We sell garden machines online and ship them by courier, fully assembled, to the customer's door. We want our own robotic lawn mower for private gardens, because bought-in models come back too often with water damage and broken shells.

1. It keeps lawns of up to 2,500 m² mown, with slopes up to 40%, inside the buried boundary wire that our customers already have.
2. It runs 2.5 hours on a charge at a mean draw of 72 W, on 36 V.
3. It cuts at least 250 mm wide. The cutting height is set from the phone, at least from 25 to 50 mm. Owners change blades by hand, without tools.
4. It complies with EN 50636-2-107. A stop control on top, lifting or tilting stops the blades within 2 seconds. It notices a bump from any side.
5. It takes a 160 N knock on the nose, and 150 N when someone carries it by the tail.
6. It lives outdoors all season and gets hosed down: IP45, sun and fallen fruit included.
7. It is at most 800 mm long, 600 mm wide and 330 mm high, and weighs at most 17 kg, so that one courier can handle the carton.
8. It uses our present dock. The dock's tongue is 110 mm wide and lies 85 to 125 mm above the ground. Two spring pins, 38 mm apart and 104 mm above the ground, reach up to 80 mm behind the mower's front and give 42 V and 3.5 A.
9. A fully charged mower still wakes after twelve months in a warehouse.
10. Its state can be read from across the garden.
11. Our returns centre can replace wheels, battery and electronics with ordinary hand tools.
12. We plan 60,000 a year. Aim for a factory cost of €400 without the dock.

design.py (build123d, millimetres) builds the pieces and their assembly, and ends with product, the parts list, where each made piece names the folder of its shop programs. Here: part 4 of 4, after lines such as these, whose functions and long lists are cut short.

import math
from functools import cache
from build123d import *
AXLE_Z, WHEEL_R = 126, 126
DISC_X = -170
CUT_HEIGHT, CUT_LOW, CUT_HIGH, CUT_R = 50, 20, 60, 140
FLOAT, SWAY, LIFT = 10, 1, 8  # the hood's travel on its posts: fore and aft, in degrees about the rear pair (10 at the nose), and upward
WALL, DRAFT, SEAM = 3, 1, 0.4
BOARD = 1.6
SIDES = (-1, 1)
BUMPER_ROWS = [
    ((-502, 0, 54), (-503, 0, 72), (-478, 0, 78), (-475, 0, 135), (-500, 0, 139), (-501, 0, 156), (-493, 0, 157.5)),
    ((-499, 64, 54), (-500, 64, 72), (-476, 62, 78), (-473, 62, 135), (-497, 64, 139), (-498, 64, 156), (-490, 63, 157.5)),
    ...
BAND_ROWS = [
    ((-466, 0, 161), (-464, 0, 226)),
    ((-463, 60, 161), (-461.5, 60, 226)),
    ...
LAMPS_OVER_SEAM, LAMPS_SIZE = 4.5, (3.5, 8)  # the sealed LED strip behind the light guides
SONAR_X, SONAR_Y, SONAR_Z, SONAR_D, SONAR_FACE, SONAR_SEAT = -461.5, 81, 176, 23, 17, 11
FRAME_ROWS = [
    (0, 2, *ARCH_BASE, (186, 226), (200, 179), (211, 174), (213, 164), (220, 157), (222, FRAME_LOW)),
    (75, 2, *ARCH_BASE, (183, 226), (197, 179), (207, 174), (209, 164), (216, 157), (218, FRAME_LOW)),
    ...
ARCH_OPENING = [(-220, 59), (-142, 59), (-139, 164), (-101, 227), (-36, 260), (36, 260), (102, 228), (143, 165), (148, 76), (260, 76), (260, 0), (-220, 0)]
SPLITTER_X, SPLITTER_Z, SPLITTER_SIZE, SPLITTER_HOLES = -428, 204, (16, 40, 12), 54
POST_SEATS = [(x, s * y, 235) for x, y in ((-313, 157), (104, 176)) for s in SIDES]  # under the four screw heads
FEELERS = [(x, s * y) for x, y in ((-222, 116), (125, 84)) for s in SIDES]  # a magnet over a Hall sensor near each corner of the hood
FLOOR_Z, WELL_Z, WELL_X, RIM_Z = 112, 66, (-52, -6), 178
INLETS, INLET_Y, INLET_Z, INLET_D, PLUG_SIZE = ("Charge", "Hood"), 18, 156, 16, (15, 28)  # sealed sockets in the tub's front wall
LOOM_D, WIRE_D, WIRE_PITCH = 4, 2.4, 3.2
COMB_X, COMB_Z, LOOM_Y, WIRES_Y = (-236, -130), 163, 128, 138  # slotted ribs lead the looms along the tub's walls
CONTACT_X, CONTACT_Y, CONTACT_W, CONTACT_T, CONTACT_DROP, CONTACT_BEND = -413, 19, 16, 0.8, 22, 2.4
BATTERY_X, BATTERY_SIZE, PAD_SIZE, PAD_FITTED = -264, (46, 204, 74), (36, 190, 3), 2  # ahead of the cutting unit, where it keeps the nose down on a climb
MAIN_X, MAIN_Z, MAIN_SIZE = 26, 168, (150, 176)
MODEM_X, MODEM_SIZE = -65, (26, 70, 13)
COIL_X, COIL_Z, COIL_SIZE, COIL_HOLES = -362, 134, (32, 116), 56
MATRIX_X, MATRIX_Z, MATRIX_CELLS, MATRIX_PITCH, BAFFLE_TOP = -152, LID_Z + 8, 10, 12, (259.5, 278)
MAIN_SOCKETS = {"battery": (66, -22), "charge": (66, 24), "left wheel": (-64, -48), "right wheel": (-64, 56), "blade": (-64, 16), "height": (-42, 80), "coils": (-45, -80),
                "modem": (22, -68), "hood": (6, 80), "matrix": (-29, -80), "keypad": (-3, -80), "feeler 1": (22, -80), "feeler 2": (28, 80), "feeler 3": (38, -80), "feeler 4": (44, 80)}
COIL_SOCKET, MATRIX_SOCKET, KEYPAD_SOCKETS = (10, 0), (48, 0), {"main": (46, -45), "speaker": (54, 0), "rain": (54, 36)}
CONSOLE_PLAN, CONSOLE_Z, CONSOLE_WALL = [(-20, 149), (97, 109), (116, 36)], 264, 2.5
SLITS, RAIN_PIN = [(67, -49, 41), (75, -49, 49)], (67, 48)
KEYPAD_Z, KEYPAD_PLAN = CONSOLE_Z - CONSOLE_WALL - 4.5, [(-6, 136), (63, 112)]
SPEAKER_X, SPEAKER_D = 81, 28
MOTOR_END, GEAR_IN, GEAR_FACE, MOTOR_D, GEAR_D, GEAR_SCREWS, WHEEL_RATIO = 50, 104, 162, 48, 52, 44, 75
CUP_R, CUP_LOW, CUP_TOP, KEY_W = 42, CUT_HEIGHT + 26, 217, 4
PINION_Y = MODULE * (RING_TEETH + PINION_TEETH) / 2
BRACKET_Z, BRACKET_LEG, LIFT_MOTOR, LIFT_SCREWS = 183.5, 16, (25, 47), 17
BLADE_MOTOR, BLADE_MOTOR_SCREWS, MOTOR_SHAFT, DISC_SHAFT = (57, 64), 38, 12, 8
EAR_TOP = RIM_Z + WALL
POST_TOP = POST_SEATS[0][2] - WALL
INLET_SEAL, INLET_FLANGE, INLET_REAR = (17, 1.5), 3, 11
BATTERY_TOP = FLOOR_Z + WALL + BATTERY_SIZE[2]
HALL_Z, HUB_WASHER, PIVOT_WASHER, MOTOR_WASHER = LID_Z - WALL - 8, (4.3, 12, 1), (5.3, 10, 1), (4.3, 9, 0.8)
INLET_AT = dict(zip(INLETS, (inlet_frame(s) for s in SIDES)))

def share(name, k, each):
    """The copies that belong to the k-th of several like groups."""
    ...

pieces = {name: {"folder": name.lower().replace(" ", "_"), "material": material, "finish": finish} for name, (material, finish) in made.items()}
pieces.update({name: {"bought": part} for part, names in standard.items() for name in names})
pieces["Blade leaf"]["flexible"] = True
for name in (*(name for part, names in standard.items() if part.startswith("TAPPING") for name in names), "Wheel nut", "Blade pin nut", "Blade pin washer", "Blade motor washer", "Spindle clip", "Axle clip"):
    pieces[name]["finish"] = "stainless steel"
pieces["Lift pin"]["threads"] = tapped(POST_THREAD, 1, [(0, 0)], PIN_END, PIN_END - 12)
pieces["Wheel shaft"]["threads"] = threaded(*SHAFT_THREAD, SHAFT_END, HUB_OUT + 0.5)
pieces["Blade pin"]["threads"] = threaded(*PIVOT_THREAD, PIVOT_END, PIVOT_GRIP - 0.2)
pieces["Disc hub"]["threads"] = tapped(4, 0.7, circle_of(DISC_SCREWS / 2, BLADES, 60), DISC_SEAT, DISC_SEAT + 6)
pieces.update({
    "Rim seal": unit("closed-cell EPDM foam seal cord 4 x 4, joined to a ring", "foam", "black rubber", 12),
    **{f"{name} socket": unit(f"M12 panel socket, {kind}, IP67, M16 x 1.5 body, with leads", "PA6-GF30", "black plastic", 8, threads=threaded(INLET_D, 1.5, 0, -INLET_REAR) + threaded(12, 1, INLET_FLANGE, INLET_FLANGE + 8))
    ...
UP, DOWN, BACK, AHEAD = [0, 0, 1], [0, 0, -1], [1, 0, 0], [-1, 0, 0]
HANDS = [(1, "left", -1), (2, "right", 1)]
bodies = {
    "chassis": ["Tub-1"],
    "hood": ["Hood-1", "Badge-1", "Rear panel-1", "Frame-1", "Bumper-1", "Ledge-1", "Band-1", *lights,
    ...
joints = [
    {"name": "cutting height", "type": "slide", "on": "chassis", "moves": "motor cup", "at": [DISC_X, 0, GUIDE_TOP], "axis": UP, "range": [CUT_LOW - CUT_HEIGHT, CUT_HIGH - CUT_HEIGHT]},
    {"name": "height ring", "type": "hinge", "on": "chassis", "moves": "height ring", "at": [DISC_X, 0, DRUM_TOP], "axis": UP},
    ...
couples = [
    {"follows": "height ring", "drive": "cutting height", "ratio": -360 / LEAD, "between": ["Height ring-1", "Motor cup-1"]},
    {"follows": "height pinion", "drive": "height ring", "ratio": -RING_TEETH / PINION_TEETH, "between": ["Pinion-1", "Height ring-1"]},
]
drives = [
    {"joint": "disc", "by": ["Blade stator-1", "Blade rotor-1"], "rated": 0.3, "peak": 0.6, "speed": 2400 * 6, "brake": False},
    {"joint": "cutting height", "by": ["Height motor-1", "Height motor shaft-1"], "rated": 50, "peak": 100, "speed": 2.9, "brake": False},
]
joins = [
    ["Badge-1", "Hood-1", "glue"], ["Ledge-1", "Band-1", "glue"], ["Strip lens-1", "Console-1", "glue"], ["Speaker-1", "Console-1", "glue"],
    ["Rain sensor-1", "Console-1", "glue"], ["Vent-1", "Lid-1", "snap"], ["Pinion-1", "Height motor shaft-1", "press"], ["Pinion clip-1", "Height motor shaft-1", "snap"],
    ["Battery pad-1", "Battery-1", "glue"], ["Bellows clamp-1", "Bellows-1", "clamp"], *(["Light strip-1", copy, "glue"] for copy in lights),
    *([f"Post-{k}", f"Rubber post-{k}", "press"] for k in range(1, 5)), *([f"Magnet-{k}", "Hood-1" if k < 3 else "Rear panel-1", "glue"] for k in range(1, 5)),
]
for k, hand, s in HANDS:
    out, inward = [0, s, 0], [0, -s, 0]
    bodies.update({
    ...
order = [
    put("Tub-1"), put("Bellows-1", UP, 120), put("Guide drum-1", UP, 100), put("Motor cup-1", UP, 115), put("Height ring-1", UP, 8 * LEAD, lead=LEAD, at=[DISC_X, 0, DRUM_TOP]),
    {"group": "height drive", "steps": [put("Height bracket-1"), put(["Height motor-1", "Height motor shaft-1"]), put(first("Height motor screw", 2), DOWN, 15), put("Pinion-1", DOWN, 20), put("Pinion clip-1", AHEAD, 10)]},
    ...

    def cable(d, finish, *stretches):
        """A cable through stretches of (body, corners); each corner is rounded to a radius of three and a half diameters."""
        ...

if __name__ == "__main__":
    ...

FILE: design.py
    def plugged(socket, z, side=0):
        """Down from that height into a socket of the main board."""
        x, y = MAIN_SOCKETS[socket]
        return (MAIN_X + x, y + side, z), (MAIN_X + x, y + side, MAIN_Z + BOARD + 8)

    def on_inlet(name, z, side=0):
        """A point on the axis of a socket in the tub's front wall, so far out of it."""
        return tuple((INLET_AT[name] * Pos(0, side, z)).position)

    def combed(y, z=COMB_Z):
        return (COMB_X[0] - 14, y, z), (COMB_X[1] + 14, y, z)

    def past_battery(side, z, out=0):
        """Between the battery's front corner and the tub's wall."""
        return BATTERY_X - BATTERY_SIZE[0] / 2 - 8, side * (BATTERY_SIZE[1] / 2 - 4 + out), z

    def on_keypad(socket, drop=4):
        return *KEYPAD_SOCKETS[socket], KEYPAD_Z - BOARD - drop

    pack_z, blade_z, lift_z = BATTERY_TOP - 14, CUP_LOW + WALL + BLADE_MOTOR[1] + 7, BRACKET_Z + WALL + LIFT_MOTOR[1] - 9
    pack_x, coil_x, lug_x, gallery = BATTERY_X - BATTERY_SIZE[0] / 2 - 8.5, COIL_X + COIL_SOCKET[0], CONTACT_X + 10, KEYPAD_Z - BOARD - 14
    plug_end, splitter_low = INLET_FLANGE + PLUG_SIZE[1], SPLITTER_Z - SPLITTER_SIZE[2]
    SHEATH = "black rubber"
    poles = list(zip(SIDES, ("red plastic", "black plastic")))
    cables = [
        cable(5, SHEATH, ("chassis", (pack_x, 0, pack_z), (pack_x - 24, 0, pack_z), (pack_x - 24, 72, pack_z - 4), past_battery(1, pack_z - 5, 1), *combed(WIRES_Y, COMB_Z + 0.5),
                          (20, 122, 210), *plugged("battery", 210))),
        *(cable(5, SHEATH, ("chassis", (0, s * (MOTOR_END - 6), AXLE_Z - 10), (0, s * 14, AXLE_Z - 10), (-94, s * 30, 134), (-94, s * 44, 212), *plugged(f"{hand} wheel", 212))) for _, hand, s in HANDS),
        cable(5, SHEATH, ("motor cup", (DISC_X - 13, 0, blade_z), (DISC_X - 13, 0, blade_z + 16), (DISC_X - 26, -16, 194)),
              ("chassis", (DISC_X - 4, 20, 232), (-112, 18, 232), (-84, 16, 216), *plugged("blade", 216))),
        cable(3.5, SHEATH, ("chassis", (DISC_X + LIFT_MOTOR[0] / 2 + 5, PINION_Y, lift_z), (-130, PINION_Y, lift_z), *plugged("height", 214))),
        *(cable(WIRE_D, colour, ("chassis", (lug_x, s * CONTACT_Y, FLOOR_Z + CONTACT_T), (lug_x, s * CONTACT_Y, 136 + 2 * s), (-440, s * WIRE_PITCH / 2 - INLET_Y, 136),
                                 on_inlet("Charge", plug_end + 14, s * WIRE_PITCH / 2), on_inlet("Charge", plug_end, s * WIRE_PITCH / 2))) for s, colour in poles),
        *(cable(WIRE_D, colour, ("chassis", on_inlet("Charge", -INLET_REAR, s * WIRE_PITCH / 2), on_inlet("Charge", -50, s * WIRE_PITCH / 2), past_battery(-1, COMB_Z - 4, 1 - s * WIRE_PITCH / 2),
                                 *combed(s * WIRE_PITCH / 2 - WIRES_Y), (20, s * WIRE_PITCH / 2 - 104, 218), *plugged("charge", 218 + s * 2, s * 2))) for s, colour in poles),
        cable(LOOM_D, SHEATH, ("chassis", (coil_x, 0, COIL_Z + BOARD + 6), (coil_x, 0, COMB_Z + 7), past_battery(-1, COMB_Z + 5), *combed(-LOOM_Y), (-66, -112, 204), *plugged("coils", 204))),
        cable(LOOM_D, SHEATH, ("chassis", on_inlet("Hood", -INLET_REAR), on_inlet("Hood", -50), past_battery(1, COMB_Z - 4), *combed(LOOM_Y), (0, 108, 206), *plugged("hood", 206))),
        # The hood's loom lies in a loop on the lid's nose, so that it is plugged in before the hood is lowered
        cable(LOOM_D, SHEATH, ("hood", (SPLITTER_X + SPLITTER_SIZE[0] / 2, -10, splitter_low + 5), (-404, -10, splitter_low + 7)),
              ("chassis", (-372, -44, 201), (-342, -44, 201), (-342, 52, 201), (-430, 52, 188), (-446, 52, INLET_Z), on_inlet("Hood", plug_end + 20), on_inlet("Hood", plug_end))),
        cable(3, SHEATH, ("hood", (SPLITTER_X - SPLITTER_SIZE[0] / 2, 14, splitter_low + 7), (BAND_ROWS[0][1][0] + WALL + LAMPS_SIZE[0], 14, splitter_low + 7))),
        *(cable(2.4, SHEATH, ("hood", (SONAR_X + SONAR_SEAT + 15, s * SONAR_Y, SONAR_Z), (-424, s * SONAR_Y, SONAR_Z), (SPLITTER_X, s * 14, SONAR_Z), (SPLITTER_X, s * 14, splitter_low))) for s in SIDES),
        cable(3, SHEATH, ("chassis", (MODEM_X, -26, MAIN_Z + MODEM_SIZE[2]), (MODEM_X, -26, 196), *plugged("modem", 196))),
        # Each lead from the lid has a service loop, so that the lid can stand on edge beside the tub while they are plugged in
        cable(LOOM_D, SHEATH, ("chassis", (MATRIX_X + MATRIX_SOCKET[0], 0, MATRIX_Z - 7), (MATRIX_X + MATRIX_SOCKET[0], 0, 222), (-60, -8, 222), (110, -8, 224), (110, -44, 224), *plugged("matrix", 210))),
        cable(5, SHEATH, ("chassis", on_keypad("main", 7), (*KEYPAD_SOCKETS["main"], 202), (46, 70, 202), (8, 70, 202), (8, -40, 202), *plugged("keypad", 202))),
        cable(2, SHEATH, ("chassis", (SPEAKER_X - 4, 0, CONSOLE_Z - CONSOLE_WALL - 9), (SPEAKER_X - 4, 0, gallery), on_keypad("speaker", 14), on_keypad("speaker"))),
        cable(2, SHEATH, ("chassis", (*RAIN_PIN, CONSOLE_Z - 8), (*RAIN_PIN, gallery), on_keypad("rain", 14), on_keypad("rain"))),
        *(cable(2.5, SHEATH, ("chassis", (x, y, HALL_Z - 2), (x, y, 208), (-60, y, 225), (80, y, 225), (80, y * 0.85, 225), *plugged(f"feeler {k}", 225))) for k, (x, y) in enumerate(FEELERS[:2], 1)),
        *(cable(2.5, SHEATH, ("chassis", (x, y, HALL_Z - 2), (x, y, 195), (90, y * 1.1, 195), (-40, y * 1.1, 194), (-40, y * 0.85, 194), *plugged(f"feeler {k}", 194))) for k, (x, y) in enumerate(FEELERS[2:], 3)),
    ]

    product = {
        "name": "Robotic lawn mower",
        "yearly": 60000,
        "pieces": pieces,
        "bodies": bodies,
        "joins": joins,
        "joints": joints,
        "stops": [
            {"joint": "cutting height", "at": CUT_LOW - CUT_HEIGHT, "between": ["Motor cup-1", "Guide drum-1"]},
            {"joint": "cutting height", "at": CUT_HIGH - CUT_HEIGHT, "between": ["Shield-1", "Tub-1"]},
            {"joint": "hood lift", "at": 0, "between": ["Hood-1", "Rubber post-1"]},
            {"joint": "hood lift", "at": LIFT, "between": ["Lift pin-1", "Post-1"]},
        ],
        "couples": couples,
        "drives": drives,
        "springs": [{"copy": f"Rubber post-{k}", "from": ["chassis", [x, y, EAR_TOP]], "to": ["posts", [x, y, POST_TOP]]} for k, (x, y, _) in enumerate(POST_SEATS, 1)],
        "slings": [["Bellows-1", "chassis", "motor cup"]],  # a rubber gaiter, clamped at both ends, that folds and never comes taut
        "rolls": {"along": AHEAD, "wheels": [[f"{hand} wheel", f"Tyre-{k}"] for k, hand, _ in HANDS] + [[f"{hand} caster", *share("Caster shell", k, 2)] for k, hand, _ in HANDS]},
        "tools": [{"on": "Disc-1", "at": [DISC_X, 0, CUT_HEIGHT], "payload_kg": 0}],
        # Rails. 36 V, 10 A fused: from the battery, which the dock charges at 42 V and 3.5 A through the two contacts, a diode and a 5 A fuse.
        # 36 V drive rail, 9 A peak: behind two cut-off transistors in series, each with a soft start and read back by the controller.
        #   The first conducts while a latch is set. The stop key's first contact, any Hall sensor or a reset clears it, and only a new pulse from the controller sets it again.
        #   The second needs the stop key's second contact and the controller's RUN, which drops on lift, tilt or a lost wire signal. The contacts are normally closed, so a broken wire stops the mower.
        #   It feeds a three-phase bridge with a shunt for each wheel (0.9 A, limited at 1.9 A) and for the disc (2.5 A, limited at 4.9 A), and an H-bridge for the height motor (0.16 A at its limit).
        #   Each motor has one cable for its windings and its Hall sensors, which time its three sine waves.
        # 12 V, 0.5 A: step-down converter before the cut-off; the bridges' gates, so that wheels and disc brake through their bridges after a stop.
        # 5 V, 2 A: step-down converter; matrix, keypad with its light strip and speaker, modem; and, behind a current-limiting switch, the front light strip and sonars (hood loom).
        # 3.3 V, 0.5 A: regulator; controller, radio, inertial unit, keys, rain sensor, the hood's four Hall sensors and the coil board, each on a cable of its own.
        # Off, for transport, winter and changing blades: the controller lets go of both converters, and 0.25 mA is left. The unlock key or the dock wakes it.
        "cables": cables,
        "order": order,
        "show": [
            {"light": True, "seconds": 0.3},
            {"move": {"cutting height": CUT_LOW - CUT_HEIGHT, "disc": -720}, "seconds": 1.3},
            {"move": {"roll": 500, "disc": -2880}, "seconds": 2.4, "steady": True},
            {"move": {"hood float.slide": FLOAT, "hood float.turn": SWAY / 2, "disc": -3060}, "seconds": 0.4},
            {"move": {"roll": 250, "hood float.slide": 0, "hood float.turn": 0, "left swivel": 180, "right swivel": -180, "cutting height": CUT_HIGH - CUT_HEIGHT, "disc": -1620}, "seconds": 1.8},
        ],
        "spec": {"size": [705, 525, 291], "grams": 15000, "volts": 36, "watts": 72, "ip": 45, "run_hours": 2.5,
                 "loads": [*({"joint": drive["joint"], "newton_metres": drive["rated"]} for drive in drives if drive["joint"] != "cutting height"),
                           {"on": "Frame-1", "newtons": 150, "way": UP, "at": [FRAME_ROWS[0][-1][0] - 3, 0, ARCH_OPENING[-3][1]]},  # carried by its tail
                           {"on": "Bumper-1", "newtons": 160, "way": BACK, "at": list(BUMPER_ROWS[0][1])}]},  # a knock, or both wheels at their peak
    }
